**Carousel sample changer for density meters and refractometers**

**Who and why**
- Laboratories that measure long series of liquid samples. Today someone fills, rinses and dries the meter by hand after each one.
- The changer stands beside the meter, feeds it closed vials in turn and cleans up in between.

**Volume**
- 300 a year.

**What it must do**
- Hold 30 vials of 20 mL, 27 mm across and 63 mm high with their caps.
- Open each vial through its pierceable cap. This takes up to 30 N.
- Deliver at least 7 mL of a 10 mL sample to the meter, with no more than 1 bar in the line. Returning the sample to its vial must be possible.
- Bring any vial into position within 8 s, and change between vial and cleaning within 6 s.
- Clean everything the sample has wetted, inside and out, with two solvents, then dry it. A full run needs no refill.

**What it connects to**
- Meter: 3 mm tubes and a serial line.
- Solvents: two 1 L bottles with GL45 necks.
- Mains: 100 to 240 V, at most 60 W.

**Limits**
- Bench space 750 mm wide and 600 mm deep, bottles included, under a shelf at 650 mm. Loading and opening must fit in this space too.
- At most 22 kg with filled vials and empty bottles.

**Environment and safety**
- Room temperature, on benches that are not quite level.
- Spilt sample and leaking solvent must not reach mains or electronics.
- Fingers must be kept from moving sharp parts.
- After a power cut at any moment it must restart without damage to itself or a vial.

The designer's answer:

**What the needle has to do**

A pierceable cap means a needle, and the needle sets most of this machine. It must push with 30 N, reach nearly to the vial's floor, come out again, and visit a place where it is washed. The carousel must never turn while the needle is in a vial.

I put the 30 vials on one circle of 360 mm. Two rows would shrink the tray, but the needle would then need a second radius to reach. One row leaves 10.6 mm between neighbouring vials for fingertips and needs a single piercing point. The tray becomes 400 mm across. With a console and needle tower on its left, the machine is about 584 mm wide over its screw heads.

**Moving the sample**

Suction could draw the sample out, but it has less than one bar to work with and makes volatile samples bubble. I push instead: dry air enters the vial and the sample rises through the needle. The same air dries the line afterwards, and sent backwards it returns the sample.

The needle is 3 mm stainless tube with a 1.8 mm bore. A sealing head slides on it, pressed down by a spring. The spring has 40 coils of 0.8 mm wire at 6.2 mm mean diameter, which gives about 0.38 N/mm. At full depth it is compressed from 94 to 47.5 mm and presses with 17.5 N. The silicone pad has 59 mm² of face, so it seals with 0.3 MPa against 0.1 MPa of air. Two flutes in the needle, 0.3 mm deep, lead the air past the membrane even where the cap hugs the tube.

**An inverted U from one motor**

The needle has to rise, cross from vial to rinse pot, and descend. Separate lift and crossing axes would need two motors, and a software fault could drive the needle sideways inside a vial. I use a chain loop over two 24-tooth sprockets instead. A stud on one link drives a cross slide, which runs on two 6 mm rods in a carriage, which runs on two 8 mm upright rods. The stud's path is the path of the needle: up one leg, over an arch of 24.3 mm radius, down the other. The pot therefore stands 48.6 mm from the vial.

The gearmotor gives 2 N m, and 2 / 0.0243 = 82 N at the chain. The needle hangs 58 mm ahead of the upright rods and the stud pulls about 9.5 mm behind them, so the bushes, 30 mm apart, are loaded by a couple. With friction of 0.2 the 30 N at the tip becomes about 60 N at the chain. That fits, and the tip pierces the cap some 26 mm of travel before the pad lands. If the spring's full 17.5 N came on top of the piercing force, the chain would need about 95 N, more than the motor's rating.

The worm gear locks itself, so a power cut leaves the needle where it is. Three optical forks read its height. A fourth, inside the U, is dark while the needle is low on the vial's leg. The controller turns the carousel only when that fork is clear and one of the two lower height forks is dark. A broken lead on the leg fork also reads as dark.

**Turning and backing the tray**

One vial pitch is 12°, which is 6.67 steps of a 1.8° stepper. Direct drive would stop on a whole step only at every third vial. A 20 to 90 tooth belt makes it exactly 30 steps and raises 0.4 N m to 1.8 N m of holding torque. The loaded tray has an inertia of about 0.064 kg m² (1.1 kg of vials at 180 mm, a 1.4 kg tray). Reaching 30°/s in 0.1 s takes 0.33 N m.

The tray is two 2 mm aluminium discs, 36 mm apart. Piercing loads the lower one 138 mm beyond its seat on the hub. Alone, a strip of it 100 mm wide would dip between 5 and 6 mm there, and the needle would stop short of the sample's bottom. A post at 125 mm radius, with a nylon glide set 0.3 mm under the disc, takes the thrust. The overhang is then 55 mm. Even a strip one vial pitch wide sees only 30 × 55 / 25 = 66 MPa. Two more posts, above the levelling feet, carry glides as well.

**Getting the tray out**

A hold-down keeps the vial in place while the needle pulls out, and its lips lie 5 mm above the caps. A tray that lifts straight off would catch on them. So the tray slides 56 mm to the right on its hub and glides, then lifts off through a keyhole in the lower disc. The spindle's nose, 11 mm high, leads it home, and one thumb screw keys and clamps it. Slid out, the tray's centre is still 6.5 mm inside the line of the right-hand feet. All screws under the lower disc are countersunk.

**Washing, and keeping wet from dry**

The rinse pot is a PTFE well, open at the bottom to waste. Solvent through the needle cleans the bore. Solvent from a side port runs down 54 mm of the needle's outside. A dosing pump of 80 µL at 5 Hz gives 8 mL in 20 s.

Valves, dosing pump and the console's liquid joints sit in a welded stainless pan with its own drain. Its left and front sides rise as walls between them and the supply, air pump and main board. A drip tray lies under the pot. Foot valves in the bottles stop a loose joint from siphoning.

**How it is made**

At 300 a year no mould pays back. Console, tower covers and the base's beam are laser cut, folded and welded steel, mostly 1.5 mm and powder coated; the base's two cross tubes are sawn. The tower's frame is 3 mm steel, since chain, motor and rods all hang on it. The drum over the carousel drive is spun, which gives its raised collar without a seam. Slides and blocks are milled aluminium with bought polymer bushes. Needle unit and rinse pot are mostly turned or milled from stainless steel and PTFE. Motors, pumps, valves, supply, chain and belt are bought.

No wire crosses a moving joint. Only the sample and air tubes flex, in loops over the tower. The carousel's leads pass through the left base tube into the beam.

**Assembly and service**

The base is welded first, then the console floor is bolted on. The carousel drive is built on the beam's cover and set down complete. The tower is built on the bench and bolted on with four M5 screws. The valve pan slides in beneath it, then the console cover closes the left side. The tray goes on last, as its user does it. For service the guard comes off first, since the needle's tubes loop over it; then the tower's hood lifts off after three rear screws, the knob and two tube clips.

**Check against the brief**

- Capacity: met, 30 vials. Their 27 mm stand in 28.5 mm holes, and their 63 mm pass 5 mm under the hold-down.
- Connections: met. The rear has unions for 3 mm tube and a socket for the serial line, the bottles have GL45 caps, and the supply takes 100 to 240 V.
- Piercing at 30 N: met on paper, 60 N needed of 82 N; bush friction to be tested. So is the pierced cap's drag on the needle: at full depth, with the spring's 17.5 N, the motor's rating leaves about 23 N for it.
- 7 of 10 mL: to be tested. The needle's bevelled opening ends 4 mm above the glass, so about 2 mL stays in the vial, and a little more as the tray dips. What clings in the tube to the meter comes off the rest.
- Line pressure: not shown. The relief valve opens only at 1 bar, and the line can rise above that while it blows off. It must be set lower, by its tolerance and that rise, and then be tested, as must the sample's return.
- Any vial in 8 s: met, half a turn takes 6 s and the ramps little more.
- Vial to cleaning in 6 s: met, the longest path is 224 mm, or 4.4 s at 51 mm/s.
- Cleaning: the result is to be tested. With 8 mL inside and 8 mL outside, 30 samples use 480 mL of each 1 L bottle.
- Bench space: met. Width is 640 mm of 750 with the tray slid out, depth 510 mm of 600 with the bottles. The guard swings no higher than 578 mm, under the shelf at 650.
- Mass: estimated at 19.9 kg of the 22 allowed, without the screens and levelling feet still to come; to be weighed.
- Power: gearmotor, pumps and valves add up to 36.5 W. With stepper and electronics the 60 W is to be measured.
- Uneven benches: partly met. The two right-hand feet adjust, but the four on the left are plain rubber and can only yield. They must become levelling feet too, but lower ones, since the console's floor is only 10 mm above the bench and the left tube 12 mm; the room for their studs and for a spanner has to be worked out.
- Spills: partly met. Wet bay and drip tray catch leaks, but the needle's slot in the tower is open, and a splash could reach the sensors behind it. Plain types in PC or ABS would crack there and let solvent in to their contacts. The four forks, and the vial sensor, which stands in the open beside the tray, are therefore potted types in polyamide, sold as solvent-resistant. They are still to be tested with drops in their slots and on its lens, and so is the sealed guard switch, with drops on its plunger. The guard's finger, which presses on that plunger, hangs within reach of the same splashes, and its acrylic can crack too. If it breaks off, the plunger is released and the needle stops; it is to be tested with drops as well. Over the carousel's stepper and index forks, the drum's collar stands 3 mm up inside the hub's skirt and keeps out spills from the tray. But the drum's rim ends 0.4 mm above the beam's cover, where liquid can creep in; it needs a solvent-proof seal, which isn't drawn yet.
- Restart after a power cut: provided for by the four forks, to be tested.
- Fingers: missed with the guard closed, since a hand can reach down through its open top, and the recess in front of the rinse pot and any empty place in the tray leave a way in below it. A thumb screw alone would let the guard be opened on a needle that moves at 51 mm/s. So a finger on the guard holds down the plunger of a switch in the tower's face, which cuts the gearmotor's supply when released. The plunger lies 168 mm below the guard's pivots and opens the circuit within 1.5 mm, when the guard's lower front edge has moved 2 mm. How far the needle then runs on is to be measured. After the guard has closed, the needle waits for a key. The reset key stops both drives, but there is no separate emergency button. Screens must close the guard's top and the space below it, over recess and tray alike, their shape to be worked out around the tubes, the sealing head and the passing vials, and be tested with the guard closed, both with a half-empty tray and with none. The model that follows doesn't have these screens, the levelling feet on the left, the drum's seal or the lower-set relief valve yet, and it can't be released without all four.

design.py (build123d, millimetres) builds the pieces and their assembly, and ends with product, the parts list, where each made piece names the folder of its shop programs. Its other words: bodies: what moves as one, the first standing still; joins: how the copies of a body hold; joints: a tree, each at 0 in the pose drawn; after: joints that move first; holds_by: the pair that keeps a setting, or hand, or load; stops: copies that meet at the end of a range; loops: pins that close a linkage; couples: gears, screws, belts and cables; followers: pushed along until they touch; springs: their two ends; cables: drawn only; order: each copy with the way it comes from, and how far; show: about six seconds of the product at work; beside: lies by the product; yearly: how many are made in a year; spec: the ratings, loads, sizes and flows of such a product; turn: leaves its place by turning; drives: what moves each axis; tools: tool points with their payload. Part 1 of 5:

FILE: design.py
"""Carousel sample changer: 30 vials, and a needle that a chain carries along an inverted U from the rinse pot to the vial."""
import functools
import math

from build123d import *

X, Y, Z = Vector(1, 0, 0), Vector(0, 1, 0), Vector(0, 0, 1)
CUT = Mode.SUBTRACT
UPRIGHT = (Align.CENTER, Align.CENTER, Align.MIN)


def polar(r, degrees):
    return r * math.cos(math.radians(degrees)), r * math.sin(math.radians(degrees))


def corners(a, b):
    return [(i * a, j * b) for i in (-1, 1) for j in (-1, 1)]


def about(at, offsets):
    return [(at[0] + u, at[1] + v) for u, v in offsets]


# ---------------------------------------------------------------- sheet and threads
SHEET, PLATE, THIN = 1.5, 2, 1
PITCH = {2.5: 0.45, 3: 0.5, 4: 0.7, 5: 0.8, 6: 1, 8: 1.25, 12: 1.75, 16: 2}
CLEAR = {2.5: 2.9, 3: 3.4, 4: 4.5, 5: 5.5, 6: 6.6}
CLINCH_HOLE, STUD_HOLE = {3: 4.2, 4: 5.4}, 4
PORT_THREAD, PORT_TAPPED, FITTING_H = 6, 8, 9  # M6 port for a push-in tube fitting
BEARINGS = {6001: (12, 17.1, 28, 8), 688: (8, 10.6, 16, 5), 695: (5, 7.6, 13, 4)}  # bore, inner ring, outside, width
SLIP, GRIP, LEAD_IN = 0.04, 0.012, 0.4  # a shaft's undersize in a slip fit, a bearing seat's grip, and a seat's chamfer

# ---------------------------------------------------------------- base
TRAY_X = 382
TUBE_W, TUBE_H, TUBE_L, TUBE_R, TUBE_Z = 22, 38, 240, 2.5, 31
POST_R, POST_TOP, POST_D, THRUST_POST_D = 125, 110, 18, 19
POST_SPIGOT, POST_SPIGOT_L, POST_THREAD, POST_TAPPED = 9, 1.2, 6, 14
POST_HOLE, (POST_DX, POST_Y) = POST_SPIGOT + 0.2, polar(POST_R, 60)
LEFT_TUBE_X, RIGHT_TUBE_X = 177.5, TRAY_X + POST_DX
TUBE_BOTTOM, TUBE_TOP = TUBE_Z - TUBE_H / 2, TUBE_Z + TUBE_H / 2
BEAM_X = (LEFT_TUBE_X + TUBE_W / 2 - TRAY_X, POST_DX - TUBE_W / 2)  # from the carousel's axis
BEAM_HALF, BEAM_BOTTOM, BEAM_TOP, BEAM_SHIFT = 78, 11, 53, 1
BEAM_SCREWS = [(-185.5, 38.5), (-23.5, 22.5)]  # x from the carousel's axis, z
BEAM_PLAY, BEAM_SHOULDER_L = 1, 4  # the cover's play, all at the rear, and the shoulder of the screws that bridge it
CHANNEL_Y = (PLATE - BEAM_HALF, BEAM_HALF - PLATE - BEAM_PLAY)
THRUST_FLATS, THRUST_FLATS_Z = 17, (59.5, 69.5)
GLIDE_L, GLIDE_H, GLIDE_GAP = 16, 4, 0.3  # set with a feeler gauge under the tray
FOOT_SLEEVE_D, FOOT_SLEEVE_Z, FOOT_FLATS, FOOT_FLATS_Z, FOOT_HOLE = 12, 23, 8, (25, 33), 14
FOOT_D, FOOT_THREAD, FOOT_HEX_Z = 26, 5, (10.5, 14.5)
FOOT_TOP, FOOT_TAPPED, FOOT_STUD_L, FOOT_STUD_RELIEF = 34.5, 17, 10, (4.6, 2)  # the foot sets 3.5 in and 5 out
CHASSIS_BOLTS = [(-100, TUBE_Z), (-40, TUBE_Z)]  # y, z
TOWER_BOLTS = [(y, z) for y in (49, 80) for z in (21, 42)]  # y, z
RIVET_NUT_D, DUCT_Y, DUCT_D = 7, 5, 14
TUBE_FEET, TUBE_FOOT_NUT_D = [(LEFT_TUBE_X, y) for y in (-65, 105)], 6  # under the tower and the end of the beam

# ---------------------------------------------------------------- carousel drive
HOUSING_Z, HOUSING_H, HOUSING_D, HOUSING_FLANGE_D, HOUSING_FLANGE_H, HOUSING_BORE = 46, 42, 36, 52, 5, 25
HOUSING_SCREWS = [polar(22.5, 45 + 90 * k) for k in range(4)]
SPINDLE_D, SPINDLE_Z, SPINDLE_THREAD_TOP, SPINDLE_TOP, SPINDLE_NOSE, SPINDLE_FLAT = 12, 20, 30, 130, 2, 5.5
SPINDLE_SHOULDER_D, SPINDLE_FLANGE_D, SPINDLE_FLANGE_Z = 16, 28, 89
PULLEY_SCREW_Z, HUB_SCREW_Z, FLAT_L, SPINDLE_PITCH, SPACER_BORE = 42, 116, 7, 1, 12.2
BELT_PITCH, BELT_Z, BELT_W, MOTOR_TEETH, SPINDLE_TEETH, BELT_CENTRES = 2, 29, 9, 20, 90, 43.1  # 2GT-208 belt, with 6.5 teeth of the pinion in mesh
BELT_SLACKEN, BELT_TIGHTEN, KEY_HOLE_D, SHOULDER_D, WAVE_T = 1.2, 0.6, 8, 4, 0.5
STEPPER_W, STEPPER_H, STEPPER_BOLTS, STEPPER_PILOT = 42.3, 38, 31, 22  # NEMA 17
STEPPER_LOCKS, STEPPER_GUIDES = ([(s * STEPPER_BOLTS / 2, side * STEPPER_BOLTS / 2 - BELT_CENTRES) for s in (-1, 1)] for side in (-1, 1))
INDEX_Z, INDEX_R, INDEX_ROOT_R, INDEX_FLAG_R, INDEX_SLOT = 93, 45.5, 40, 49, 2
INDEX_SCREWS = [polar(11, 30 + 120 * k) for k in range(3)]
FORK_PITCH, FORK_LEAD_HOLE = 18, 4.5
INDEX_FORK_X, INDEX_FORK_Y, INDEX_BRACKET_Y, INDEX_BRACKET_TOP, INDEX_BRACKET_T = -55, (0, 18), (-7, 25), 106, 3
INDEX_BRACKET_SCREWS = [(-43, y) for y in INDEX_FORK_Y]
PILLARS, PILLAR_D, PILLAR_THREAD, DRUM_WIRE_HOLE = [polar(58, a) for a in (90, 225, 315)], 8, (3, 8), (-49, -24)
DRUM_D, DRUM_T, DRUM_TOP, DRUM_R = 138, 1.2, 108, 3
DRUM_COLLAR_R, DRUM_COLLAR_H, DRUM_HOLE = 18, 4, 24
HUB_D, HUB_Z, HUB_NECK_D, HUB_FLANGE_Z, HUB_SKIRT_BORE, HUB_SKIRT_H, HUB_KEY_HOLE, HUB_TAPPED_R = 88, 100, 22, 109, 48, 4, 4.2, 14

# ---------------------------------------------------------------- tray
TRAY_D, LOWER_DISC_Z, UPPER_DISC_Z = 400, 119, 157
VIALS, VIAL_R, VIAL_HOLE, VIAL_D, CAP_TOP, CAP_RECESS = 30, 180, 28.5, 27, 184, 1.5  # 20 mL vials
BOSS_D, BOSS_TOP, DRIVE_PIN_D, DRIVE_PIN_R, DRIVE_PIN_TOP, PIN_SLOT, PIN_KNURL, PIN_CENTRE_D = 20, 165, 10, 38, 174, 15, (164, 172), 3
HOLE_PLAY, BOSS_BODY_D, BOSS_FOOT_D, BOSS_FOOT_H, BOSS_SPIGOT_L = 0.4, 26, 38, 14, 1.8
BOSS_SCREWS = [polar(14.5, 120 * k) for k in range(3)]
THROAT_W, THROAT_L, THROAT_TOP, THROAT_FLARE = 12.1, 7, SPINDLE_TOP + 1, 20
TRAY_SLIDE, KEYHOLE_D, KEYHOLE_NECK, KEYHOLE_FUNNEL = 56, 36, 16, 15  # so far to the right the tray is clear of hold-down and guard
PIN_PILOT, PIN_PILOT_L, PIN_SEAT_L, PIN_THREAD, PIN_RELIEF, PIN_L = 6, 4.5, 3, 5, (3.9, 1.5), 11.5
HANDLE_SPAN, HANDLE_D, HANDLE_BEND, HANDLE_TOP, COLLAR_D, COLLAR_H, COLLAR_FLOOR = 96, 8, 14, 199.5, 14.5, 5.5, 2.5
HANDLE_FEET = [(0, s * HANDLE_SPAN / 2) for s in (-1, 1)]
SPACER_D, SPACER_H = 6, UPPER_DISC_Z - LOWER_DISC_Z - PLATE
SPACER_THREAD, HANDLE_THREAD, HANDLE_TAPPED, COLLAR_SEAT = (2.5, 7.5), 4, 10, HANDLE_D + 0.2
HANDLE_STUD_L, HANDLE_STUD_RELIEF, HANDLE_FLATS, HANDLE_FLATS_Z = 12, (3, 2), 7, (14, 22)
SPACERS = [polar(170, 6 + 60 * k) for k in range(6)] + [polar(HANDLE_SPAN / 2, a) for a in (30, 150)]
LOWER_DISC_SCREWS, VIAL_Z = SPACERS + BOSS_SCREWS + HANDLE_FEET, LOWER_DISC_Z + PLATE

# ---------------------------------------------------------------- console
CONSOLE_W, FRONT, REAR, CONSOLE_TOP, FLOOR_Z, SKIRT_TOP, SKIRT_X = 184, -196, 196, 221, 10, 103, 182
FLOOR_TOP, CHASSIS_X, REAR_PANEL_Y = FLOOR_Z + SHEET, LEFT_TUBE_X - TUBE_W / 2, REAR - 2 * SHEET
SLOPE, SLOPE_Z, SLOPE_R, RECESS_Y, PARTITION_X, RECESS_Z = 37, 112, 3, -100, 123, 76
SLOPE_TOP_Y = FRONT + (CONSOLE_TOP - SLOPE_Z) * math.tan(math.radians(SLOPE))
LID_X, LID_REAR, LID_GAP, CHEEK_Z = (12.5, 114.5), 78.5, 0.5, 93
DECK_Z, SHELF_Z = 165, 72  # the jar's deck and the drip tray's shelf
KEYPAD = Plane((CONSOLE_W / 2, FRONT, SLOPE_Z), x_dir=X, z_dir=(0, *polar(1, 180 - SLOPE)))
KEYPAD_W, KEYPAD_H, KEYPAD_R, KEYPAD_S, OVERLAY_T = 96, 98, 6, 70, 0.5
DISPLAY_W, DISPLAY_H, DISPLAY_S, KEY_W, KEY_HOLE = 80, 17, 97.5, 12.5, 13.3
FOIL_T, KEY_PIP = 0.15, (5, 0.4)  # the pip leaves the foil room to flex
BLUE_KEYS, WHITE_KEYS = [(14, 74), (-6, 54), (14, 54), (34, 54), (14, 34)], [(-34, s) for s in (74, 54, 34)]
DISPLAY_POSTS, DISPLAY_DEPTH = [(u, DISPLAY_S + s) for u, s in corners(54, 14.5)], 10  # 20 x 2 module
ACCESS_HOLES, ACCESS_D = [(146, 181), (146, 144.5), (140, 131.5)], 9.5  # x, z: for the driver of the display's and the panel's screws
PANEL_W, PANEL_H, PANEL_S, PANEL_DEPTH, PANEL_HOLES = 108, 64, 51, 16, corners(48, 22)
BOARD_T, BOARD_CORNER, MAIN_W, MAIN_H, MAIN_AT, MAIN_HOLES = 1.6, 2, 144, 100, (84, -126, 20), corners(67, 45)
MAIN_PLUGS = {"supply": (-52, 41), "pump": (-36, 41), "console valves": (-20, 41), "solvent valves": (-2, 41), "gearmotor": (13, 41), "tower sensors": (32, 41), "stepper": (52, 41),
              "index forks": (54, 26), "vial sensor": (54, 12), "guard switch": (54, -2), "data": (-52, -41), "panel": (0, -41)}
PANEL_PLUGS, PLUG_H = {"main board": (-20, -25), "display": (-12, 25)}, 9
RUBBER_FEET = [(16, -183), (16, 180)]
SIDE_SCREWS = [(-180, 19), (0, 21), (160, 21)]  # y, z
REAR_SCREWS, LID_SCREWS = [(20, 154), (105, 154)], [(30, 209), (97, 209)]  # x, z
INLET_AT, SOCKET_AT = (42, 75), (32, 112)  # x, z
UNIONS = {"to cell": (110, 135), "from cell": (110, 110), "exhaust": (110, 85), "waste": (110, 60), "pot waste": (110, 33), "solvent 1": (140, 35), "solvent 2": (140, 60)}  # x, z
UNIONS_AT = list(UNIONS.values())
SUPPLY_AT, SUPPLY_SCREWS, SUPPLY_SPACER_H = (47, 88), corners(27.5, 27.5), 8
EARTH_AT, BOND_AT, COVER_BOND_AT = (50, 166), (50, 182), (70, 170)  # studs for the inlet's earth, for supply and cover, and on the cover
PUMP_AT, PUMP_MOUNTS, PUMP_MOUNT_H = (44, -25), corners(30, 15), 8
VALVE_X, VALVE_Z, VALVE_SCREWS = 94, 50, [(16, 8), (-16, -8)]
VALVE_Y = {"drain": -57, "wash": -32, "vent": -7, "air": 18, "selector": 75, "dosing": 50}
COMMON_UP = ("drain", "wash")  # these stand on their heads
VALVE_PORTS = {"common": (-1, 12), "closed": (1, 8), "open": (1, 16)}  # end and height; closed and open without power
DOSING_PORTS, PORT_END = {"in": (-1, 12), "out": (1, 12)}, 17
WALL_X, WALL_TOP, WALL_STEP_Y, WALL_GAP, WALL_CORNER_GAP = VALVE_X - THIN, CONSOLE_TOP - 4, 70, 2.5, 0.2
PAN_RIGHT, PAN_Y, PAN_RIM, PAN_FRONT_TOP, PAN_SLIDE = 153, (-72, 190), 11, 66, 38  # it slides in from the left, under the tower
PAN_DRAIN, PAN_DRAIN_HOLE, DRAIN_D, DRAIN_FLAT, DRAIN_HALF, DRAIN_BORE, DRAIN_SUMP = (142, 150), 5, 10, 4, 7, 3.2, 1.8
BARB_D, BARB_RIDGE, BARB_L, BARB_NOSE, HOSE_D = 4.6, 5.4, 12, 4, 6  # for hose 4 x 6
VALVE_TRAY_SCREWS = [(142, -60), (142, 82), (104, 125)]
TEE_AT, TEE_ARM, TEE_T, TEE_EAR = (-7, 106), 12, 8, 9  # y, z
AIR_TEE_AT, AIR_TEE_OUT, RELIEF_AT, RELIEF_L, BULKHEAD_L = (34, 104), 9, (34, 150), 18, 12  # y, z
LOOM_CLIPS, LOOM_STANDOFF = [(26, 76), (130, 120)], 6.5  # y, z on the valve tray and on the tower frame
JAR_AT, JAR_D, JAR_TOP, JAR_SOCKET_H, DECK_TUBE_HOLE = (81.5, 132), 67, 295, 16, (110, 94)
SOCKET_D, SOCKET_STEM, SOCKET_RELIEF, SOCKET_BORE = 40, (12, 1, 12), (10.4, 2), 4  # the stem's thread, pitch and length
JAR_NECK, JAR_NECK_PITCH, JAR_NECK_TAPPED, JAR_NECK_ROOM = 16, 1.5, 8, 11
SPOUT_D, SPOUT_L, SPOUT_SPIGOT, SPOUT_BORE = 9, 4, 5.9, 4
DRIP_RIM, DRIP_LAP = 10, 2.5  # each rim's back lies this far behind the back of its wall
DRIP_X, DRIP_HALF, DRIP_LIP, DRIP_SCREWS, SPOUT_AT = (PARTITION_X - SHEET - DRIP_LAP, 202), 90, 35, [(177, -60), (177, 60)], (194, -80)
DRIP_FRONT, DRIP_FRONT_END, DRIP_TUBES = RECESS_Y - SHEET - DRIP_LAP, SKIRT_X - SHEET - 1, [(148, -44), (148, 0)]  # the pot's inlet and drain

# ---------------------------------------------------------------- tower; x from its middle
CHAIN_PITCH, SPROCKET_TEETH, CHAIN_Y = 6.35, 24, 76  # ANSI 25
ARCH_R = CHAIN_PITCH / 2 / math.sin(math.pi / SPROCKET_TEETH)
TOWER_X = TRAY_X - VIAL_R - ARCH_R
TOWER_HALF, TOWER_TOP, TOWER_R, FACE_Y, TOWER_REAR = 52.5, 402, 24, 35, 193
OVERHANG_Z, OVERHANG_R, COLUMN_X, HOOD_SEAM_Z = 203.5, 15, -9, 226
SLOT_W, SLOT_Z, CROWN_Z, ARM_Z, PIN_RISE = 8.5, 225, 327.5, 255.5, 22
ARCH_Z, PIN_Z, LIFT_DOWN, LIFT_UP = CROWN_Z - ARCH_R, ARM_Z + PIN_RISE, 26, CROWN_Z - ARM_Z
LEG_UP = ARCH_Z - ARM_Z
IDLER_Z = ARCH_Z + PIN_RISE
DRIVE_Z = IDLER_Z - 13 * CHAIN_PITCH
BLOCK_Y, BLOCK_H, BLOCK_HALF, BLOCK_REAR, BLOCK_LEGS = FACE_Y + PLATE, 12, 47, 70, (22, 35)
DRIP_REAR = BLOCK_Y + DRIP_LAP
RIM_NOTCH = ((BLOCK_Y, DRIP_REAR + 1.5), (RECESS_Z, SHELF_Z + DRIP_RIM + 2))  # y, z: where hood and partition step over the drip tray's rear rim
BOTTOM_BLOCK_Z, TOP_BLOCK_Z, FACE_SCREW_X, BLOCK_SCREW_X = 209.5, 371, 30, 28.5
BLOCK_TAPPED, TONGUE_TAPPED = 11, 7.5
CROWN_WASHER = (12, 4.3, 4)
TONGUE_SCREW_X, TONGUE_SCREW_Z, TONGUE_BOSS_HALF, TONGUE_BOSS_D, TONGUE_BOSS_TOP = 6, 228, 11, 12, 232
LIFT_ROD_D, LIFT_ROD_X, LIFT_ROD_Y, LIFT_BUSH_D, BUSH_L, BUFFER_D, BUFFER_H = 8, 41.5, 58, 10, 10, 12, 10
CROSS_ROD_D, CROSS_ROD_Y, CROSS_ROD_Z, CROSS_BUSH_D = 6, 46, 13, 8
CARRIAGE_W, CARRIAGE_Y, CARRIAGE_Z, FLAG_SCREW_Z = 14, (38.5, 70), (-20, 20), 4.5  # z from the chain's stud
SLIDE_W, SLIDE_Y, SLIDE_Z, STUD_ROOM = 20, (38.5, 69.5), (-28, 19.5), (10, 6)
FRAME_T, WEB_Y, FRAME_LEFT, FRAME_RIGHT, FRAME_REAR, FRAME_FOOT_Y, FRAME_FOOT_TOP, FRAME_BOTTOM = 3, 90, -48.5, 49.5, 150, 41, 66, 30
FRAME_WIRE_AT, FRAME_WIRE_D, WALL_WIRE_D = (125, 56), 22, 14  # y, z
SPROCKET_Y, SPROCKET_L, IDLER_SPACER = CHAIN_Y - 1.4, 10, (10.5, 8.1)
AXLE_HEAD_D, AXLE_HEAD_H, AXLE_FLATS, AXLE_THREAD, AXLE_THREAD_L, AXLE_L = 10, 2, 9, 6, 6.5, WEB_Y + FRAME_T + 5 - SPROCKET_Y
FLAG_HALF, FORK_AHEAD = 3, 0.5  # going down, the blade's lower edge cuts the beam this far ahead of the buffers and of the drain level
LIFT_FORK_X, LIFT_FORK_Z = 37, (*[PIN_Z + lift + FORK_AHEAD - FLAG_HALF for lift in (-LIFT_DOWN, 0)], PIN_Z + LIFT_UP)
GEARBOX_SCREWS, STAYS = [(x, z) for x in (-14, 14) for z in (-10, 32)], [(-30, 362), (26, 312), (-26, 150)]
LEG_SENSOR_AT, LEG_SENSOR_HALF, LEG_BRACKET_T, LEG_ARM_Z, LEG_FOOT_X = (-1, 67, 265), 6, 3, (284, 296), 19  # inside the U
LEG_LEAD_HOLE, LEG_LEAD_D = (-12, 290), 6  # x, z
LEG_FLAG_Y, LEG_FLAG_X, LEG_FLAG_Z, LEG_FLAG_TAPPED = LEG_SENSOR_AT[1] - THIN / 2, -18, 9, 6.5  # from the cross slide's middle
LEG_FLAG_SCREWS, LEFT_CARRIAGE_REAR = [(s * 5, 14) for s in (-1, 1)], LEG_FLAG_Y - 1  # x, z
LEG_SCREWS = [(x, sum(LEG_ARM_Z) / 2) for x in (7.5, 15)]  # x, z
HOOD_GUIDE, HOOD_GUIDE_Z, HOOD_PLAY = (12, 17), (219, 361), 0.2
KNOB_AT, KNOB_END, CLIP_AT = (120, 329.5), 68, (108, 370)  # y, z
KNOB_X, KNOB_HOLE, KNOB_SEAT, KNOB_BRACKET_HALF, KNOB_FOOT_X, BACK_CLIP_AT = 35.5, 16, 5.5, 11, 21.5, (-15, 265)
KNOB_SCREWS = [(26.5, KNOB_AT[1] + s * 5.5) for s in (-1, 1)]  # x, z
CLIP_L, CLIP_W, CLIP_H, CLIP_GROOVE, CLIP_PITCH = 25, 22, 5, 3.2, 12.2
GUARD_T, GUARD_GAP, GUARD_CENTRE_Y, GUARD_REAR, GUARD_Z, GUARD_STEP_Z = 2, 1, -5, 78, (192, 385), 223
GUARD_SCREW_Y, GUARD_SCREW_Z, GUARD_LOCK_Z = 66, 364, 233
GUARD_SWITCH_AT, GUARD_SWITCH_L, GUARD_SWITCH_REACH = (-43, 196), 24, 11  # x, z; its body behind the face, and its plunger's reach with the guard closed
GUARD_FINGER = (-39, 190, 250, 6)  # right side, lower and upper end, thickness
GUARD_PIVOT_L, GUARD_PIVOT_THREAD_L, GUARD_WASHER_D, CLINCH_SHANK = 4.1, 2.5, 12, 0.9
HOLD_HALF, HOLD_FRONT, HOLD_Z, HOLD_TIP = 17.5, -34, (189, 199), 3
HOLD_LIP_HALF, HOLD_LIP_Y, HOLD_RELIEF = 11, 5, 1.5  # the lips lie 5 above the caps
SENSOR_Y, SENSOR_Z, SENSOR_SCREWS = 73, 180, [(73, 170), (73, 190)]

# ---------------------------------------------------------------- needle unit; x and y from the needle
NEEDLE_X = TOWER_X - ARCH_R
HOLDER_HALF, HOLDER_Y, HOLDER_Z, HOLDER_CHAMFER, HOLDER_STEP_Y, HOLDER_SCREW_Z = 10, (-10, 30), (250, 263), 4, 17, 256.5
ARM_D, ARM_FLAT, ARM_Y, ARM_SPIGOT_L, CLAMP_GAP, CLAMP_SCREWS = 7, 2, 20, 18, 0.3, [(-6.75, 24), (6.75, 24)]
ARM_SPIGOT, ARM_DOWEL_D, ARM_DOWEL_L, ARM_DOWEL_Y, ARM_DOWEL_WALL, ARM_DOWEL_SLOT = 6, 2, 12, 53.5, 0.4, 0.2
SLEEVE_SPIGOT, SLEEVE_D, SLEEVE_FLANGE_H, SLEEVE_TOP, SLEEVE_STUB, SLEEVE_BORE, SPRING_SEAT_Z = 11, 9, 3.5, 290, 15, 7.5, 286
STUB_THREAD, STUB_ROOT, STUB_RELIEF, STUB_NOSE, ARM_SLOT, ARM_SLOT_R, ARM_FLAT_L = 6, 4.6, 1.6, 4, ARM_D + 0.05, 2.6, HOLDER_Y[1] - ARM_Y
NEEDLE_TOP = SLEEVE_TOP + SLEEVE_STUB + STUB_NOSE
GUIDE_Y, GUIDE_L, GUIDE_HOLE, GUIDE_THREAD, GUIDE_TAPPED = 13.5, 70, 4.3, 3, 5.5  # behind the spring
NEEDLE_D, NEEDLE_WALL, NEEDLE_TIP_Z, NEEDLE_HOLE = 3, 0.6, 150, 3.1
FLUTE_D, FLUTE_DEPTH, FLUTE_Z = 2, 0.3, (53, 66)  # from the tip; the O-ring lies at 51 when parked, and at full depth at 74, with the cap's membrane at 57.5
SQUARE_T, UNION_TOP, UNION_THREAD, FITTING_D, FITTING_Y, FITTING_TOP, FITTING_FLANGE = 2.5, 317, 13.5, 8.5, -15, 223, 10
TUBE_D, TUBE_BORE, TUBE_FLANGE_T, UNION_CORD, UNION_SQUEEZE = 3, 2, 0.4, 0.8, 0.2
UNION_Z = NEEDLE_TOP + TUBE_FLANGE_T + UNION_CORD - UNION_SQUEEZE - UNION_THREAD - 3 * PITCH[STUB_THREAD]
POT_TOP, POT_D, POT_SEAT_Z, POT_BOTTOM, POT_BORE, POT_FLOOR = 185, 26, 170, 108, 6, 121
POT_MOUTH, POT_PORT_Z, POT_PORT_R, POT_PORT_FACE, POT_TRIM = 7, 178, 11.5, 11, 1.5
POT_THREAD, POT_PITCH, POT_THREAD_L, POT_STEM, POT_RELIEF = 16, 1.5, 14, 14, 3
POT_SCREWS = [(x, 93) for x in (-7, 7)]
HEAD_D, HEAD_H, LUG_HALF, LUG_FRONT, LUG_H, LUG_SCREW_X = 17, 22, 10.5, -22, 12, 7.8
LUG_REAR, TAIL_HALF, TAIL_REAR, NOSE_D, NOSE_H = -11, 6, 18, 13, 3
PAD_D, PAD_T, PAD_RECESS, CUP_MOUTH, CUP_ANGLE = 10, 4, 2, 9, 76  # the pad's dovetailed cup
CUP_FLOOR = CUP_MOUTH + 2 * PAD_RECESS / math.tan(math.radians(CUP_ANGLE))
GLAND_SCREWS = [(-6.1, 0), (6.1, 0)]
GLAND_TAPPED, GLAND_L, O_RING_ROOM = 6, 10, (5.5, 12)
AIR_ROOM_D, AIR_D, AIR_Z, AIR_PLUG_TAPPED, FITTING_SEAT = 5, 2.5, 5, 4, 1.5
HEAD_Z, HEAD_AIR_H, GLAND_H = POT_TOP + PAD_T - PAD_RECESS + NOSE_H, 8, 3
HEAD_DROP = HEAD_Z + LUG_H + GUIDE_L - HOLDER_Z[1]
SPRING_D, SPRING_WIRE, SPRING_COILS, SPRING_FREE, SPRING_Z = 7, 0.8, 40, 94, HEAD_Z + HEAD_H + GLAND_H
STRAP_T, STRAP_Z, STRAP_CENTRE_Y = 0.8, (249, 254.5), -14

# ---------------------------------------------------------------- solvent bottles
RACK_AT, BOTTLE_PITCH, BOTTLE_W, BOTTLE_H, BOTTLE_Z = (370.5, 257), 111, 91, 222, 64  # 1 L, GL45
RACK_L, RACK_W, RACK_TOP, RACK_STAND_L = 220, 106, 122, 140
BOTTLE_WALL, FILTER_L, FOOT_VALVE_L = 2.5, 28, 24
BOTTLE_WAIST, BOTTLE_STEP = (14, 116), 0.7  # the label's field lies back between heel and shoulder


# ================================================================ features
def block(x, y, z, mode=Mode.ADD):
    """A box between three pairs of limits."""
    with Locations((min(x), min(y), min(z))):
        Box(abs(x[1] - x[0]), abs(y[1] - y[0]), abs(z[1] - z[0]), align=Align.MIN, mode=mode)


def holes(d, points, way, depth, mode=CUT):
    """Round holes from each point along a way; with Mode.ADD, round bosses."""
    with Locations(*[Plane(p, z_dir=way).location for p in points]):
        Cylinder(d / 2, depth, align=UPRIGHT, mode=mode)


def tapped(d, points, way, depth):
    """Blind threads, with the tap drill's hole running on below them."""
    holes(d, points, way, depth)
    holes(d - PITCH[d], points, way, depth + 3 * PITCH[d])


def seats(d, points, way, depth, through=True):
    """Reamed or bored holes, with a lead-in at each mouth."""
    holes(d, points, way, depth)
    mouths = [Plane(p, z_dir=way) for p in points] + [Plane(Vector(p) + way * depth, z_dir=-way) for p in points if through]
    with Locations(*[mouth.location for mouth in mouths]):
        Cone(d / 2 + LEAD_IN, d / 2, LEAD_IN, align=UPRIGHT, mode=CUT)


def prism(face, way, start, end, mode=Mode.ADD):
    """Extrudes a sketch between two places along X (drawn in y, z), Y (in x, z) or Z (in x, y)."""
    plane = Plane.YZ if way == X else Plane.XZ if way == Y else Plane.XY
    extrude(Pos(way * start) * (plane * face), end - start, dir=way, mode=mode)


def rounded_path(points):
    """Lines through (u, v) or (u, v, radius), with an arc at each corner that has a radius."""
    spots = [Vector(p[0], p[1]) for p in points]
    edges, last = [], spots[0]
    for before, here, after, point in zip(spots, spots[1:], spots[2:], points[1:]):
        radius = point[2] if len(point) > 2 else 0
        a, b = (before - here).normalized(), (after - here).normalized()
        half = math.acos(max(-1, min(1, a.dot(b)))) / 2
        start, end = (here + way * (radius / math.tan(half)) for way in (a, b))
        if (start - last).length > 1e-6:
            edges.append(Edge.make_line(last, start))
        if radius:
            edges.append(Edge.make_three_point_arc(start, here + (a + b).normalized() * (radius / math.sin(half) - radius), end))
        last = end
    return edges + ([Edge.make_line(last, spots[-1])] if (spots[-1] - last).length > 1e-6 else [])


def outline(*points):
    """A closed sketch through corners (u, v) or (u, v, radius)."""
    middle = ((points[0][0] + points[-1][0]) / 2, (points[0][1] + points[-1][1]) / 2)
    return Face(Wire(rounded_path([middle, *points, middle]))).clean()


def rectangle(u, v, r=0):
    return outline((u[0], v[0], r), (u[1], v[0], r), (u[1], v[1], r), (u[0], v[1], r))


def folded(t, *points):
    """The section of a folded sheet: one face runs through the points and the metal lies to its left. A third number is a bend's inside radius (else t)."""
    spots = [Vector(p[0], p[1]) for p in points]
    left = [Z.cross((b - a).normalized()) for a, b in zip(spots, spots[1:])]
    near, far = [points[0]], [tuple(spots[0] + left[0] * t)[:2]]
    for spot, point, a, b in zip(spots[1:], points[1:], left, left[1:]):
        r, turns_left = point[2] if len(point) > 2 else t, a.cross(b).Z > 0
        other = spot + (a + b) * (t / (1 + a.dot(b)))
        near.append((spot.X, spot.Y, r + t * turns_left))
        far.append((other.X, other.Y, r + t * (not turns_left)))
    return outline(*near, points[-1], tuple(spots[-1] + left[-1] * t)[:2], *far[::-1])


def turned(*profile, mode=Mode.ADD):
    """Revolves a half section (radius, z) about Z."""
    revolve(Plane.XZ * outline(*profile), Axis.Z, mode=mode)


def round_body(*profile):
    with BuildPart() as piece:
        turned(*profile)
    return piece.part


def ring(outside, bore, height):
    with BuildPart() as piece:
        Cylinder(outside / 2, height, align=UPRIGHT)
        Cylinder(bore / 2, height, align=UPRIGHT, mode=CUT)
    return piece.part


def hexagon(across_flats, z, height, mode=Mode.ADD):
    with BuildSketch(Plane.XY.offset(z)) as flats:
        RegularPolygon(across_flats / 2, 6, major_radius=False)
    extrude(flats.sketch, height, mode=mode)


# ================================================================ base
def cross_tube_stock():
    prism(rectangle((-TUBE_W / 2, TUBE_W / 2), (-TUBE_H / 2, TUBE_H / 2), TUBE_R), Y, -TUBE_L / 2, TUBE_L / 2)
    prism(rectangle((SHEET - TUBE_W / 2, TUBE_W / 2 - SHEET), (SHEET - TUBE_H / 2, TUBE_H / 2 - SHEET), TUBE_R - SHEET), Y, -TUBE_L / 2, TUBE_L / 2, CUT)


def make_left_tube():
    with BuildPart() as piece:
        cross_tube_stock()
        holes(RIVET_NUT_D, [(-TUBE_W / 2, y, z - TUBE_Z) for y, z in CHASSIS_BOLTS + TOWER_BOLTS], X, SHEET)
        holes(DUCT_D, [(-TUBE_W / 2, DUCT_Y, 0)], X, TUBE_W)
        holes(TUBE_FOOT_NUT_D, [(0, y, -TUBE_H / 2) for x, y in TUBE_FEET], Z, SHEET)
    return piece.part


def make_right_tube():
    with BuildPart() as piece:
        cross_tube_stock()
        holes(POST_HOLE, [(0, s * POST_Y, TUBE_H / 2) for s in (-1, 1)], -Z, SHEET)
        holes(FOOT_HOLE, [(0, s * POST_Y, -TUBE_H / 2) for s in (-1, 1)], Z, SHEET)
    return piece.part


def make_beam_channel():
    (front, rear), top = CHANNEL_Y, BEAM_TOP - 2 * PLATE
    with BuildPart() as piece:
        prism(folded(SHEET, (front, top), (front, TUBE_BOTTOM), (rear, TUBE_BOTTOM), (rear, top)), X, *BEAM_X)
        holes(CLINCH_HOLE[3], [(x, front, z) for x, z in BEAM_SCREWS], Y, rear - front)
        holes(KEY_HOLE_D, [(x, y, TUBE_BOTTOM) for x, y in STEPPER_LOCKS], Z, SHEET)  # for the key that locks the belt's tension
    return piece.part


def make_beam_cover():
    """Its front flange is screwed flat on the channel; the rear one stands clear of it and rides on two shoulder screws."""
    with BuildPart() as piece:
        prism(folded(PLATE, (BEAM_HALF, BEAM_BOTTOM), (BEAM_HALF, BEAM_TOP), (-BEAM_HALF, BEAM_TOP), (-BEAM_HALF, BEAM_BOTTOM)), X, BEAM_X[0] + BEAM_SHIFT, BEAM_X[1] - BEAM_SHIFT)
        for way, width in ((-Y, CLEAR[3]), (Y, SHOULDER_D + 0.3)):  # slots to set the vial under the needle
            with BuildSketch(Plane.XZ):
                with Locations(*BEAM_SCREWS):
                    SlotCenterToCenter(1.5 * BEAM_SHIFT, width)
            extrude(amount=BEAM_HALF, dir=way, mode=CUT)
        with BuildSketch(Plane.XY.offset(BEAM_TOP)):  # under the drum
            Circle(HOUSING_D / 2 + 0.1)
            for d, spots in ((CLEAR[4], HOUSING_SCREWS), (CLEAR[3], PILLARS), (CLEAR[3], INDEX_BRACKET_SCREWS), (CLEAR[6], [(-POST_R, 0)]), (10, [DRUM_WIRE_HOLE])):
                with Locations(*spots):
                    Circle(d / 2)
            for d, spots in ((STEPPER_PILOT + 0.4, [(0, -BELT_CENTRES)]), (CLEAR[3], STEPPER_LOCKS), (SHOULDER_D + 0.3, STEPPER_GUIDES)):  # slots to fit and tension the belt
                with Locations(*about((0, (BELT_SLACKEN - BELT_TIGHTEN) / 2), spots)):
                    SlotCenterToCenter(BELT_SLACKEN + BELT_TIGHTEN, d, rotation=90)
        extrude(amount=-PLATE, mode=CUT)
    return piece.part


def make_foot_post():
    """Stands on the right tube, with a spigot in its top wall."""
    top, end = POST_TOP - TUBE_TOP, -POST_SPIGOT_L
    with BuildPart() as piece:
        turned((0, end), (POST_SPIGOT / 2 - 0.4, end), (POST_SPIGOT / 2, end + 0.4), (POST_SPIGOT / 2, 0), (POST_D / 2, 0), (POST_D / 2, top - 0.5), (POST_D / 2 - 0.5, top), (0, top))
        tapped(POST_THREAD, [(0, 0, end)], Z, POST_TAPPED)
        tapped(POST_THREAD, [(0, 0, top)], -Z, POST_TAPPED)
    return piece.part


def make_foot_sleeve():
    """Its stud draws the post down on the tube's top wall. The levelling foot turns in its lower end and is locked against it, so levelling leaves the post alone."""
    r, top, crest, (root, relief) = FOOT_SLEEVE_D / 2, TUBE_TOP - SHEET - FOOT_SLEEVE_Z, POST_THREAD / 2, FOOT_STUD_RELIEF
    end = top + FOOT_STUD_L
    with BuildPart() as piece:
        turned((0, 0), (r - 0.5, 0), (r, 0.5), (r, top), (root / 2, top), (root / 2, top + relief), (crest, top + relief), (crest, end - 0.7), (crest - 0.7, end), (0, end))
        tapped(FOOT_THREAD, [(0, 0, 0)], Z, FOOT_TAPPED)
        for s in (-1, 1):
            block((s * FOOT_FLATS / 2, s * r), (-r, r), [z - FOOT_SLEEVE_Z for z in FOOT_FLATS_Z], CUT)
    return piece.part


def make_thrust_post():
    """Backs the tray against the needle's thrust."""
    top, r = POST_TOP - BEAM_TOP, THRUST_POST_D / 2
    with BuildPart() as piece:
        turned((0, 0), (r - 0.5, 0), (r, 0.5), (r, top - 0.5), (r - 0.5, top), (0, top))
        tapped(POST_THREAD, [(0, 0, 0)], Z, POST_TAPPED)
        tapped(POST_THREAD, [(0, 0, top)], -Z, POST_TAPPED)
        for s in (-1, 1):
            block((s * THRUST_FLATS / 2, s * r), (-r, r), [z - BEAM_TOP for z in THRUST_FLATS_Z], CUT)
    return piece.part


# ================================================================ carousel
def make_bearing_housing():
    r, seat, width = HOUSING_D / 2, (BEARINGS[6001][2] - GRIP) / 2, BEARINGS[6001][3]
    with BuildPart() as piece:
        turned((seat + 0.5, 0), (HOUSING_FLANGE_D / 2 - 0.5, 0), (HOUSING_FLANGE_D / 2, 0.5), (HOUSING_FLANGE_D / 2, HOUSING_FLANGE_H), (r, HOUSING_FLANGE_H), (r, HOUSING_H - 1), (r - 1, HOUSING_H),
               (seat + 0.5, HOUSING_H), (seat, HOUSING_H - 0.5), (seat, HOUSING_H - width), (HOUSING_BORE / 2, HOUSING_H - width), (HOUSING_BORE / 2, width), (seat, width), (seat, 0.5))
        holes(4, HOUSING_SCREWS, Z, HOUSING_FLANGE_H)
    return piece.part


def make_spindle():
    """Its nose stands above the hub as the tray's king pin."""
    r, top_r, shoulder, flange, seat_z = SPINDLE_D / 2, (SPINDLE_D - SLIP) / 2, SPINDLE_SHOULDER_D / 2, SPINDLE_FLANGE_D / 2, HOUSING_Z + HOUSING_H
    with BuildPart() as piece:
        turned((0, SPINDLE_Z), (r - 0.8, SPINDLE_Z), (r, SPINDLE_Z + 0.8), (r, seat_z), (shoulder, seat_z), (shoulder, SPINDLE_FLANGE_Z), (flange, SPINDLE_FLANGE_Z), (flange, INDEX_Z), (shoulder, INDEX_Z),
               (shoulder, HUB_Z - 0.5), (shoulder - 0.5, HUB_Z), (top_r, HUB_Z), (top_r, SPINDLE_TOP - SPINDLE_NOSE), (top_r - SPINDLE_NOSE, SPINDLE_TOP), (0, SPINDLE_TOP))
        holes(3, [(x, y, SPINDLE_FLANGE_Z) for x, y in INDEX_SCREWS], Z, INDEX_Z - SPINDLE_FLANGE_Z)
        for z in (PULLEY_SCREW_Z, HUB_SCREW_Z):  # flats for the set screws
            block((-r - 1, -SPINDLE_FLAT), (-r, r), (z - FLAT_L / 2, z + FLAT_L / 2), CUT)
    return piece.part


def make_bearing_spacer():
    return ring(SPINDLE_SHOULDER_D, SPACER_BORE, HOUSING_H - 2 * BEARINGS[6001][3])


def make_index_disc():
    """One slot a vial, and one long tooth for home."""
    with BuildPart() as piece:
        with BuildSketch():
            Circle(INDEX_R)
            with PolarLocations((INDEX_R + INDEX_FLAG_R) / 2 - 1, 1, start_angle=150):
                Rectangle(INDEX_FLAG_R - INDEX_R + 1.5, 4)
            with PolarLocations(INDEX_R, VIALS):
                Rectangle(2 * (INDEX_R - INDEX_ROOT_R), INDEX_SLOT, mode=CUT)
            Circle(SPINDLE_SHOULDER_D / 2 + 0.1, mode=CUT)
        extrude(amount=THIN)
        holes(CLEAR[3], INDEX_SCREWS, Z, THIN)
    return piece.part


def make_fork_bracket():
    t, middle = INDEX_BRACKET_T, INDEX_Z + THIN / 2
    back = INDEX_FORK_X - t
    with BuildPart() as piece:
        prism(folded(t, (back, INDEX_BRACKET_TOP), (back, BEAM_TOP), (INDEX_BRACKET_SCREWS[0][0] + 6, BEAM_TOP)), Y, *INDEX_BRACKET_Y)
        holes(3, [(x, y, BEAM_TOP) for x, y in INDEX_BRACKET_SCREWS], Z, t)
        holes(3, [(back, y, middle + s * FORK_PITCH / 2) for y in INDEX_FORK_Y for s in (-1, 1)], X, t)
        holes(FORK_LEAD_HOLE, [(back, y, middle) for y in INDEX_FORK_Y], X, t)
    return piece.part


def pillar(d, height, thread, depth):
    with BuildPart() as piece:
        turned((0, 0), (d / 2 - 0.3, 0), (d / 2, 0.3), (d / 2, height - 0.3), (d / 2 - 0.3, height), (0, height))
        tapped(thread, [(0, 0, 0)], Z, depth)
        tapped(thread, [(0, 0, height)], -Z, depth)
    return piece.part


def make_drum_pillar():
    return pillar(PILLAR_D, DRUM_TOP - DRUM_T - BEAM_TOP, *PILLAR_THREAD)


DRUM_INSIDE = [(DRUM_HOLE / 2, DRUM_TOP - DRUM_T + DRUM_COLLAR_H), (DRUM_COLLAR_R, DRUM_TOP - DRUM_T + DRUM_COLLAR_H, DRUM_R), (DRUM_COLLAR_R + DRUM_COLLAR_H, DRUM_TOP - DRUM_T, DRUM_R),
               (DRUM_D / 2 - DRUM_T, DRUM_TOP - DRUM_T, DRUM_R), (DRUM_D / 2 - DRUM_T, BEAM_TOP + 0.4)]


def make_drum():
    with BuildPart() as piece:
        revolve(Plane.XZ * folded(DRUM_T, *DRUM_INSIDE), Axis.Z)
        holes(CLEAR[3], [(x, y, DRUM_TOP) for x, y in PILLARS], -Z, DRUM_T)
    return piece.part


def hub_blank():
    neck, r, bore = HUB_NECK_D / 2, HUB_D / 2, SPINDLE_D / 2
    return round_body((bore, LOWER_DISC_Z), (bore, HUB_Z + 0.5), (bore + 0.5, HUB_Z), (neck - 0.5, HUB_Z), (neck, HUB_Z + 0.5), (neck, HUB_FLANGE_Z), (r - 0.5, HUB_FLANGE_Z), (r, HUB_FLANGE_Z + 0.5),
                      (r, LOWER_DISC_Z - 0.6), (r - 2, LOWER_DISC_Z))


def make_hub():
    """The tray slides on its flat top; the flange's skirt sheds spills past the drum's collar."""
    with BuildPart() as piece:
        add(hub_blank())
        with Locations((0, 0, HUB_FLANGE_Z)):
            add(ring(HUB_SKIRT_BORE, HUB_NECK_D, HUB_SKIRT_H), mode=CUT)
        seats(PIN_PILOT, [(DRIVE_PIN_R, 0, LOWER_DISC_Z)], -Z, PIN_SEAT_L, False)
        holes(PIN_THREAD, [(DRIVE_PIN_R, 0, HUB_FLANGE_Z)], Z, LOWER_DISC_Z - HUB_FLANGE_Z)
        holes(4, [(0, 0, HUB_SCREW_Z)], -X, HUB_TAPPED_R)
        holes(HUB_KEY_HOLE, [(-HUB_TAPPED_R, 0, HUB_SCREW_Z)], -X, HUB_D / 2)
    return piece.part


def make_drive_pin():  # without the knurl on its head
    """A thumb screw: its pilot keys the tray to the hub, and its shoulder, on z = 0, clamps the lower disc against the needle's thrust. With it out, the tray slides out to the right."""
    r, pilot, crest, (root, relief), top = (DRIVE_PIN_D - HOLE_PLAY) / 2, (PIN_PILOT - SLIP) / 2, PIN_THREAD / 2, PIN_RELIEF, DRIVE_PIN_TOP - VIAL_Z
    return round_body((0, -PIN_L), (crest - 0.6, -PIN_L), (crest, 0.6 - PIN_L), (crest, -PIN_PILOT_L - relief), (root / 2, -PIN_PILOT_L - relief), (root / 2, -PIN_PILOT_L),
                      (crest, -PIN_PILOT_L), (pilot, pilot - crest - PIN_PILOT_L), (pilot, 0), (r, 0), (r, top - 1), (r - 1, top), (PIN_CENTRE_D / 2, top), (0, top - PIN_CENTRE_D / 2 / math.tan(math.radians(30))))


def boss_throat():
    """Open to the left, and flared."""
    half, (x, y) = THROAT_W / 2, polar(BOSS_FOOT_D / 2, 180 - THROAT_FLARE)
    side = [(half, half, half), (-THROAT_L, half, 5), (x - THROAT_L, y + half, 6), (-BOSS_FOOT_D, y + half, 6)]
    return outline(*side, *[(u, -v, r) for u, v, r in side[::-1]])


def boss_blank():
    r, foot, spigot, head, top = BOSS_BODY_D / 2, BOSS_FOOT_D / 2, (BOSS_D - SLIP) / 2, (BOSS_D - HOLE_PLAY) / 2, BOSS_TOP - VIAL_Z
    return round_body((0, -BOSS_SPIGOT_L), (spigot - LEAD_IN, -BOSS_SPIGOT_L), (spigot, LEAD_IN - BOSS_SPIGOT_L), (spigot, 0), (foot, 0), (foot, BOSS_FOOT_H - 1), (foot - 1, BOSS_FOOT_H), (r, BOSS_FOOT_H),
                      (r, SPACER_H), (head, SPACER_H), (head, top - 2.5), (head - 2.5, top), (0, top))

def make_tray_boss():
    """The tray's centre: the throat in its foot takes the spindle's nose, and its head shows under the handle."""
    with BuildPart() as piece:
        add(boss_blank())
        prism(boss_throat(), Z, -BOSS_SPIGOT_L, THROAT_TOP - VIAL_Z, CUT)
        tapped(SPACER_THREAD[0], BOSS_SCREWS, Z, SPACER_THREAD[1])
    return piece.part


def tray_disc(stock=0):
    """stock: left for the mill in the centre hole."""
    with BuildSketch() as disc:
        Circle(TRAY_D / 2)
        Circle(BOSS_D / 2 - stock, mode=CUT)
        with Locations(*SPACERS):
            Circle(CLEAR[2.5] / 2, mode=CUT)
    return disc.sketch


def keyhole_disc(stock=0):
    """The tray is set down with the keyhole's wide end over the spindle's nose, and pushed left, lying on hub and glides, until the nose is home in the boss."""
    (x, y), neck = polar(KEYHOLE_D / 2, 90 - KEYHOLE_FUNNEL), KEYHOLE_NECK / 2
    side = [(0, neck), (x - TRAY_SLIDE + (y - neck) / math.tan(math.radians(KEYHOLE_FUNNEL)), neck), (x - TRAY_SLIDE, y)]
    funnel = outline(*side, *[(u, -v) for u, v in side[::-1]])
    with BuildSketch() as disc:
        add(tray_disc(stock))
        add(funnel, mode=CUT)
        for d, spots in ((KEYHOLE_D, [(-TRAY_SLIDE, 0)]), (PIN_PILOT - 2 * stock, [(DRIVE_PIN_R, 0)]), (CLEAR[2.5], BOSS_SCREWS + HANDLE_FEET)):
            with Locations(*spots):
                Circle(d / 2, mode=CUT)
    return disc.sketch


def make_lower_disc():
    """Every screw lies flush with its underside."""
    with BuildPart() as piece:
        extrude(keyhole_disc(), PLATE)
        with Locations(*on(LOWER_DISC_SCREWS, -Z)):
            CounterSinkHole(CLEAR[2.5] / 2, SCREW_HEADS["ISO10642"][2.5][0] / 2, PLATE, 90)
    return piece.part


def make_upper_disc():
    with BuildPart() as piece:
        with BuildSketch():
            add(tray_disc())
            with Locations((DRIVE_PIN_R, 0)):
                SlotOverall(PIN_SLOT, DRIVE_PIN_D, mode=CUT)
            with Locations(*HANDLE_FEET):
                Circle(CLEAR[HANDLE_THREAD] / 2, mode=CUT)
        extrude(amount=PLATE)
        with PolarLocations(VIAL_R, VIALS):
            Hole(VIAL_HOLE / 2)
        with Locations(*[(x, y, PLATE) for x, y in SPACERS]):
            CounterSinkHole(CLEAR[2.5] / 2, 2.8, counter_sink_angle=90)
    return piece.part


def make_tray_spacer():
    return pillar(SPACER_D, SPACER_H, *SPACER_THREAD)


def make_handle_spacer():
    """Its stud draws the handle and its collar down on the upper disc; the lower disc is screwed to its foot."""
    r, crest, (root, relief), end = HANDLE_D / 2, HANDLE_THREAD / 2, HANDLE_STUD_RELIEF, SPACER_H + HANDLE_STUD_L
    with BuildPart() as piece:
        turned((0, 0), (r - 0.3, 0), (r, 0.3), (r, SPACER_H), (root / 2, SPACER_H), (root / 2, SPACER_H + relief), (crest, SPACER_H + relief), (crest, end - 0.5), (crest - 0.5, end), (0, end))
        tapped(SPACER_THREAD[0], [(0, 0, 0)], Z, SPACER_THREAD[1])
        for s in (-1, 1):
            block((s * HANDLE_FLATS / 2, s * r), (-r, r), HANDLE_FLATS_Z, CUT)
    return piece.part


def make_handle():
    half, top = HANDLE_SPAN / 2, HANDLE_TOP - UPPER_DISC_Z - PLATE - COLLAR_FLOOR
    with BuildPart() as piece:
        with BuildSketch():
            with Locations(HANDLE_FEET[0]):
                Circle(HANDLE_D / 2)
        sweep(path=Plane.YZ * Wire(rounded_path([(-half, 0), (-half, top, HANDLE_BEND), (half, top, HANDLE_BEND), (half, 0)])))
        tapped(HANDLE_THREAD, HANDLE_FEET, Z, HANDLE_TAPPED)
    return piece.part


def make_handle_collar():
    r, seat, bore = COLLAR_D / 2, COLLAR_SEAT / 2, CLEAR[HANDLE_THREAD] / 2
    return round_body((bore, 0), (r, 0), (r, COLLAR_H - 1), (r - 1, COLLAR_H), (seat, COLLAR_H), (seat, COLLAR_FLOOR), (bore, COLLAR_FLOOR))


# ================================================================ console
def make_chassis():
    left, bend, shelf = SHEET, 2 * SHEET, SHELF_Z - SHEET
    wall_front, nose = -TUBE_L / 2, SKIRT_X - SHEET
    with BuildPart() as piece:
        prism(outline((left + bend, FRONT + SHEET), (nose, FRONT + SHEET, 2), (nose, wall_front - 2, 1), (CHASSIS_X - bend - 2, wall_front - 2, 1), (CHASSIS_X - bend - 2, wall_front, 1), (CHASSIS_X - bend, wall_front),
                      (CHASSIS_X - bend, REAR_PANEL_Y), (left + bend, REAR_PANEL_Y)), Z, FLOOR_Z, FLOOR_TOP)
        prism(folded(SHEET, (left, 28), (left, FLOOR_Z), (20, FLOOR_Z)), Y, FRONT + 32, REAR_PANEL_Y)
        prism(folded(SHEET, (150, FLOOR_Z), (CHASSIS_X, FLOOR_Z), (CHASSIS_X, shelf - SHEET)), Y, wall_front, REAR_PANEL_Y)
        prism(folded(SHEET, (CHASSIS_X, 60), (CHASSIS_X, shelf), (CONSOLE_W, shelf)), Y, -DRIP_HALF, DRIP_HALF)
        holes(CLINCH_HOLE[4], [(x, y, FLOOR_Z) for x, y in RUBBER_FEET], Z, SHEET)
        holes(STUD_HOLE, [(x, y, FLOOR_Z) for x, y in (EARTH_AT, BOND_AT)], Z, SHEET)
        holes(CLINCH_HOLE[3], [(x, y, FLOOR_Z) for x, y in about(MAIN_AT, MAIN_HOLES) + about(PUMP_AT, PUMP_MOUNTS)], Z, SHEET)
        holes(CLEAR[3], [(x, y, FLOOR_Z) for x, y in about(SUPPLY_AT, SUPPLY_SCREWS) + VALVE_TRAY_SCREWS], Z, SHEET)
        holes(CLINCH_HOLE[3], [(left, y, z) for y, z in SIDE_SCREWS[1:]], X, SHEET)
        holes(CLINCH_HOLE[3], [(x, y, shelf) for x, y in DRIP_SCREWS], Z, SHEET)
        holes(CLEAR[5], [(CHASSIS_X, y, z) for y, z in CHASSIS_BOLTS + TOWER_BOLTS], -X, SHEET)
        holes(DUCT_D + 0.4, [(CHASSIS_X, DUCT_Y, TUBE_Z)], -X, SHEET)
        x, y = PAN_DRAIN  # a window for the pan's drain and its hose
        prism(rectangle((x - PAN_SLIDE - DRAIN_D / 2 - 2, x + DRAIN_D / 2 + 2), (y - DRAIN_HALF - 2, y + DRAIN_HALF + BARB_L + 12), 3), Z, FLOOR_Z, FLOOR_TOP, CUT)
    return piece.part


def make_front_skirt():
    with BuildPart() as piece:
        prism(folded(SHEET, (SHEET, FRONT + 30), (SHEET, FRONT), (SKIRT_X, FRONT), (SKIRT_X, RECESS_Y - 2)), Z, FLOOR_Z, SKIRT_TOP)
        prism(rectangle((-TUBE_L / 2 - 1, 0), (0, TUBE_TOP + 1), 1), X, CHASSIS_X, SKIRT_X, CUT)  # notch for the left tube
        holes(CLINCH_HOLE[3], [(SHEET, *SIDE_SCREWS[0])], X, SHEET)
    return piece.part


def make_rear_panel():
    top, low = DECK_Z - 2 * SHEET, SHELF_Z + 2
    with BuildPart() as piece:
        prism(outline((SHEET, FLOOR_Z, 3), (CHASSIS_X, FLOOR_Z, 3), (CHASSIS_X, low, 2), (PARTITION_X - 1, low, 2), (PARTITION_X - 1, top, 2), (SHEET, top, 2)), Y, REAR_PANEL_Y, REAR_PANEL_Y + SHEET)
        with BuildSketch(Plane.XZ.offset(-REAR_PANEL_Y)):
            with Locations(INLET_AT):
                RectangleRounded(47.5, 28, 1)  # IEC C14 inlet module
            with Locations((65, 36), (62, 136)):
                with GridLocations(8, 0, 8, 1):
                    SlotOverall(18, 3, rotation=90)  # vents
            with Locations((125, 47.5), (157, 47.5)):
                SlotOverall(36, 4, rotation=90)  # vents of the wet bay
            for d, spots in ((CLINCH_HOLE[3], REAR_SCREWS + about(INLET_AT, [(-30, 0), (30, 0)])), (12.2, [SOCKET_AT]), (10.2, UNIONS_AT)):
                with Locations(*spots):
                    Circle(d / 2)
        extrude(amount=-SHEET, mode=CUT)
    return piece.part


def make_slope_cover():
    with BuildPart() as piece:
        prism(folded(SHEET, (RECESS_Y, CONSOLE_TOP), (SLOPE_TOP_Y, CONSOLE_TOP, SLOPE_R), (FRONT, SLOPE_Z, SLOPE_R), (FRONT, SKIRT_TOP)), X, 0, CONSOLE_W)
        with BuildSketch(KEYPAD):
            with Locations((0, KEYPAD_S)):
                RectangleRounded(KEYPAD_W, KEYPAD_H, KEYPAD_R)
        extrude(amount=-SHEET, mode=CUT)
    return piece.part


UNDER_SLOPE = [(FRONT + SHEET, SLOPE_Z - SHEET * math.tan(math.radians(SLOPE / 2)), SLOPE_R), (SLOPE_TOP_Y + SHEET * math.tan(math.radians(45 - SLOPE / 2)), CONSOLE_TOP - SHEET, SLOPE_R)]


def make_side_panel():
    under, bend_z, bottom = CONSOLE_TOP - SHEET, CONSOLE_TOP - 2 * SHEET, FLOOR_Z - 1
    with BuildPart() as piece:
        prism(outline((FRONT + SHEET, bottom, 2), *UNDER_SLOPE, (RECESS_Y - 2, under), (RECESS_Y - 2, bend_z - 2, 1), (RECESS_Y, bend_z - 2, 1), (RECESS_Y, bend_z), (LID_REAR, bend_z), (LID_REAR, DECK_Z, 1),
                      (REAR, DECK_Z, 3), (REAR, bottom, 2)), X, 0, SHEET)
        prism(folded(SHEET, (LID_X[0] - LID_GAP, CONSOLE_TOP), (0, CONSOLE_TOP), (0, bend_z - 1)), Y, RECESS_Y, LID_REAR)
        holes(CLEAR[3], [(0, y, z) for y, z in SIDE_SCREWS], X, SHEET)
    return piece.part


def make_cheek():
    """The console's right side, with the front wall of the rinse recess."""
    under, bend_y = CONSOLE_TOP - SHEET, RECESS_Y - 2 * SHEET
    with BuildPart() as piece:
        prism(outline((FRONT + SHEET, CHEEK_Z, 2), *UNDER_SLOPE, (bend_y, under), (bend_y, CHEEK_Z)), X, CONSOLE_W - SHEET, CONSOLE_W)
        prism(folded(SHEET, (CONSOLE_W, bend_y - 1), (CONSOLE_W, RECESS_Y), (PARTITION_X - SHEET, RECESS_Y)), Z, CHEEK_Z, under)
        block((PARTITION_X - SHEET, DRIP_FRONT_END), (RECESS_Y - SHEET, RECESS_Y), (RECESS_Z, CHEEK_Z))
        holes(ACCESS_D, [(x, RECESS_Y, z) for x, z in ACCESS_HOLES], -Y, SHEET)
    return piece.part


def make_partition():
    with BuildPart() as piece:
        prism(folded(SHEET, (PARTITION_X, RECESS_Z), (PARTITION_X, CONSOLE_TOP), (LID_X[1] + LID_GAP, CONSOLE_TOP)), Y, RECESS_Y, LID_REAR)
        block((PARTITION_X - SHEET, PARTITION_X), *RIM_NOTCH, CUT)
    return piece.part


def make_rear_deck():
    riser = LID_REAR - SHEET
    with BuildPart() as piece:
        prism(folded(SHEET, (REAR, DECK_Z - 17), (REAR, DECK_Z), (riser, DECK_Z), (riser, CONSOLE_TOP - 2 * SHEET)), X, SHEET, PARTITION_X - SHEET)
        holes(CLEAR[3], [(x, REAR, z) for x, z in REAR_SCREWS], -Y, SHEET)
        holes(CLINCH_HOLE[3], [(x, riser, z) for x, z in LID_SCREWS], -Y, SHEET)
        holes(12.3, [(*JAR_AT, DECK_Z)], -Z, SHEET)
        holes(14, [(*DECK_TUBE_HOLE, DECK_Z)], -Z, SHEET)
        holes(STUD_HOLE, [(*COVER_BOND_AT, DECK_Z)], -Z, SHEET)
    return piece.part


def make_lid_ledge():
    with BuildPart() as piece:
        with BuildSketch():
            RectangleRounded(90, 20, 2)
        extrude(amount=SHEET)
    return piece.part
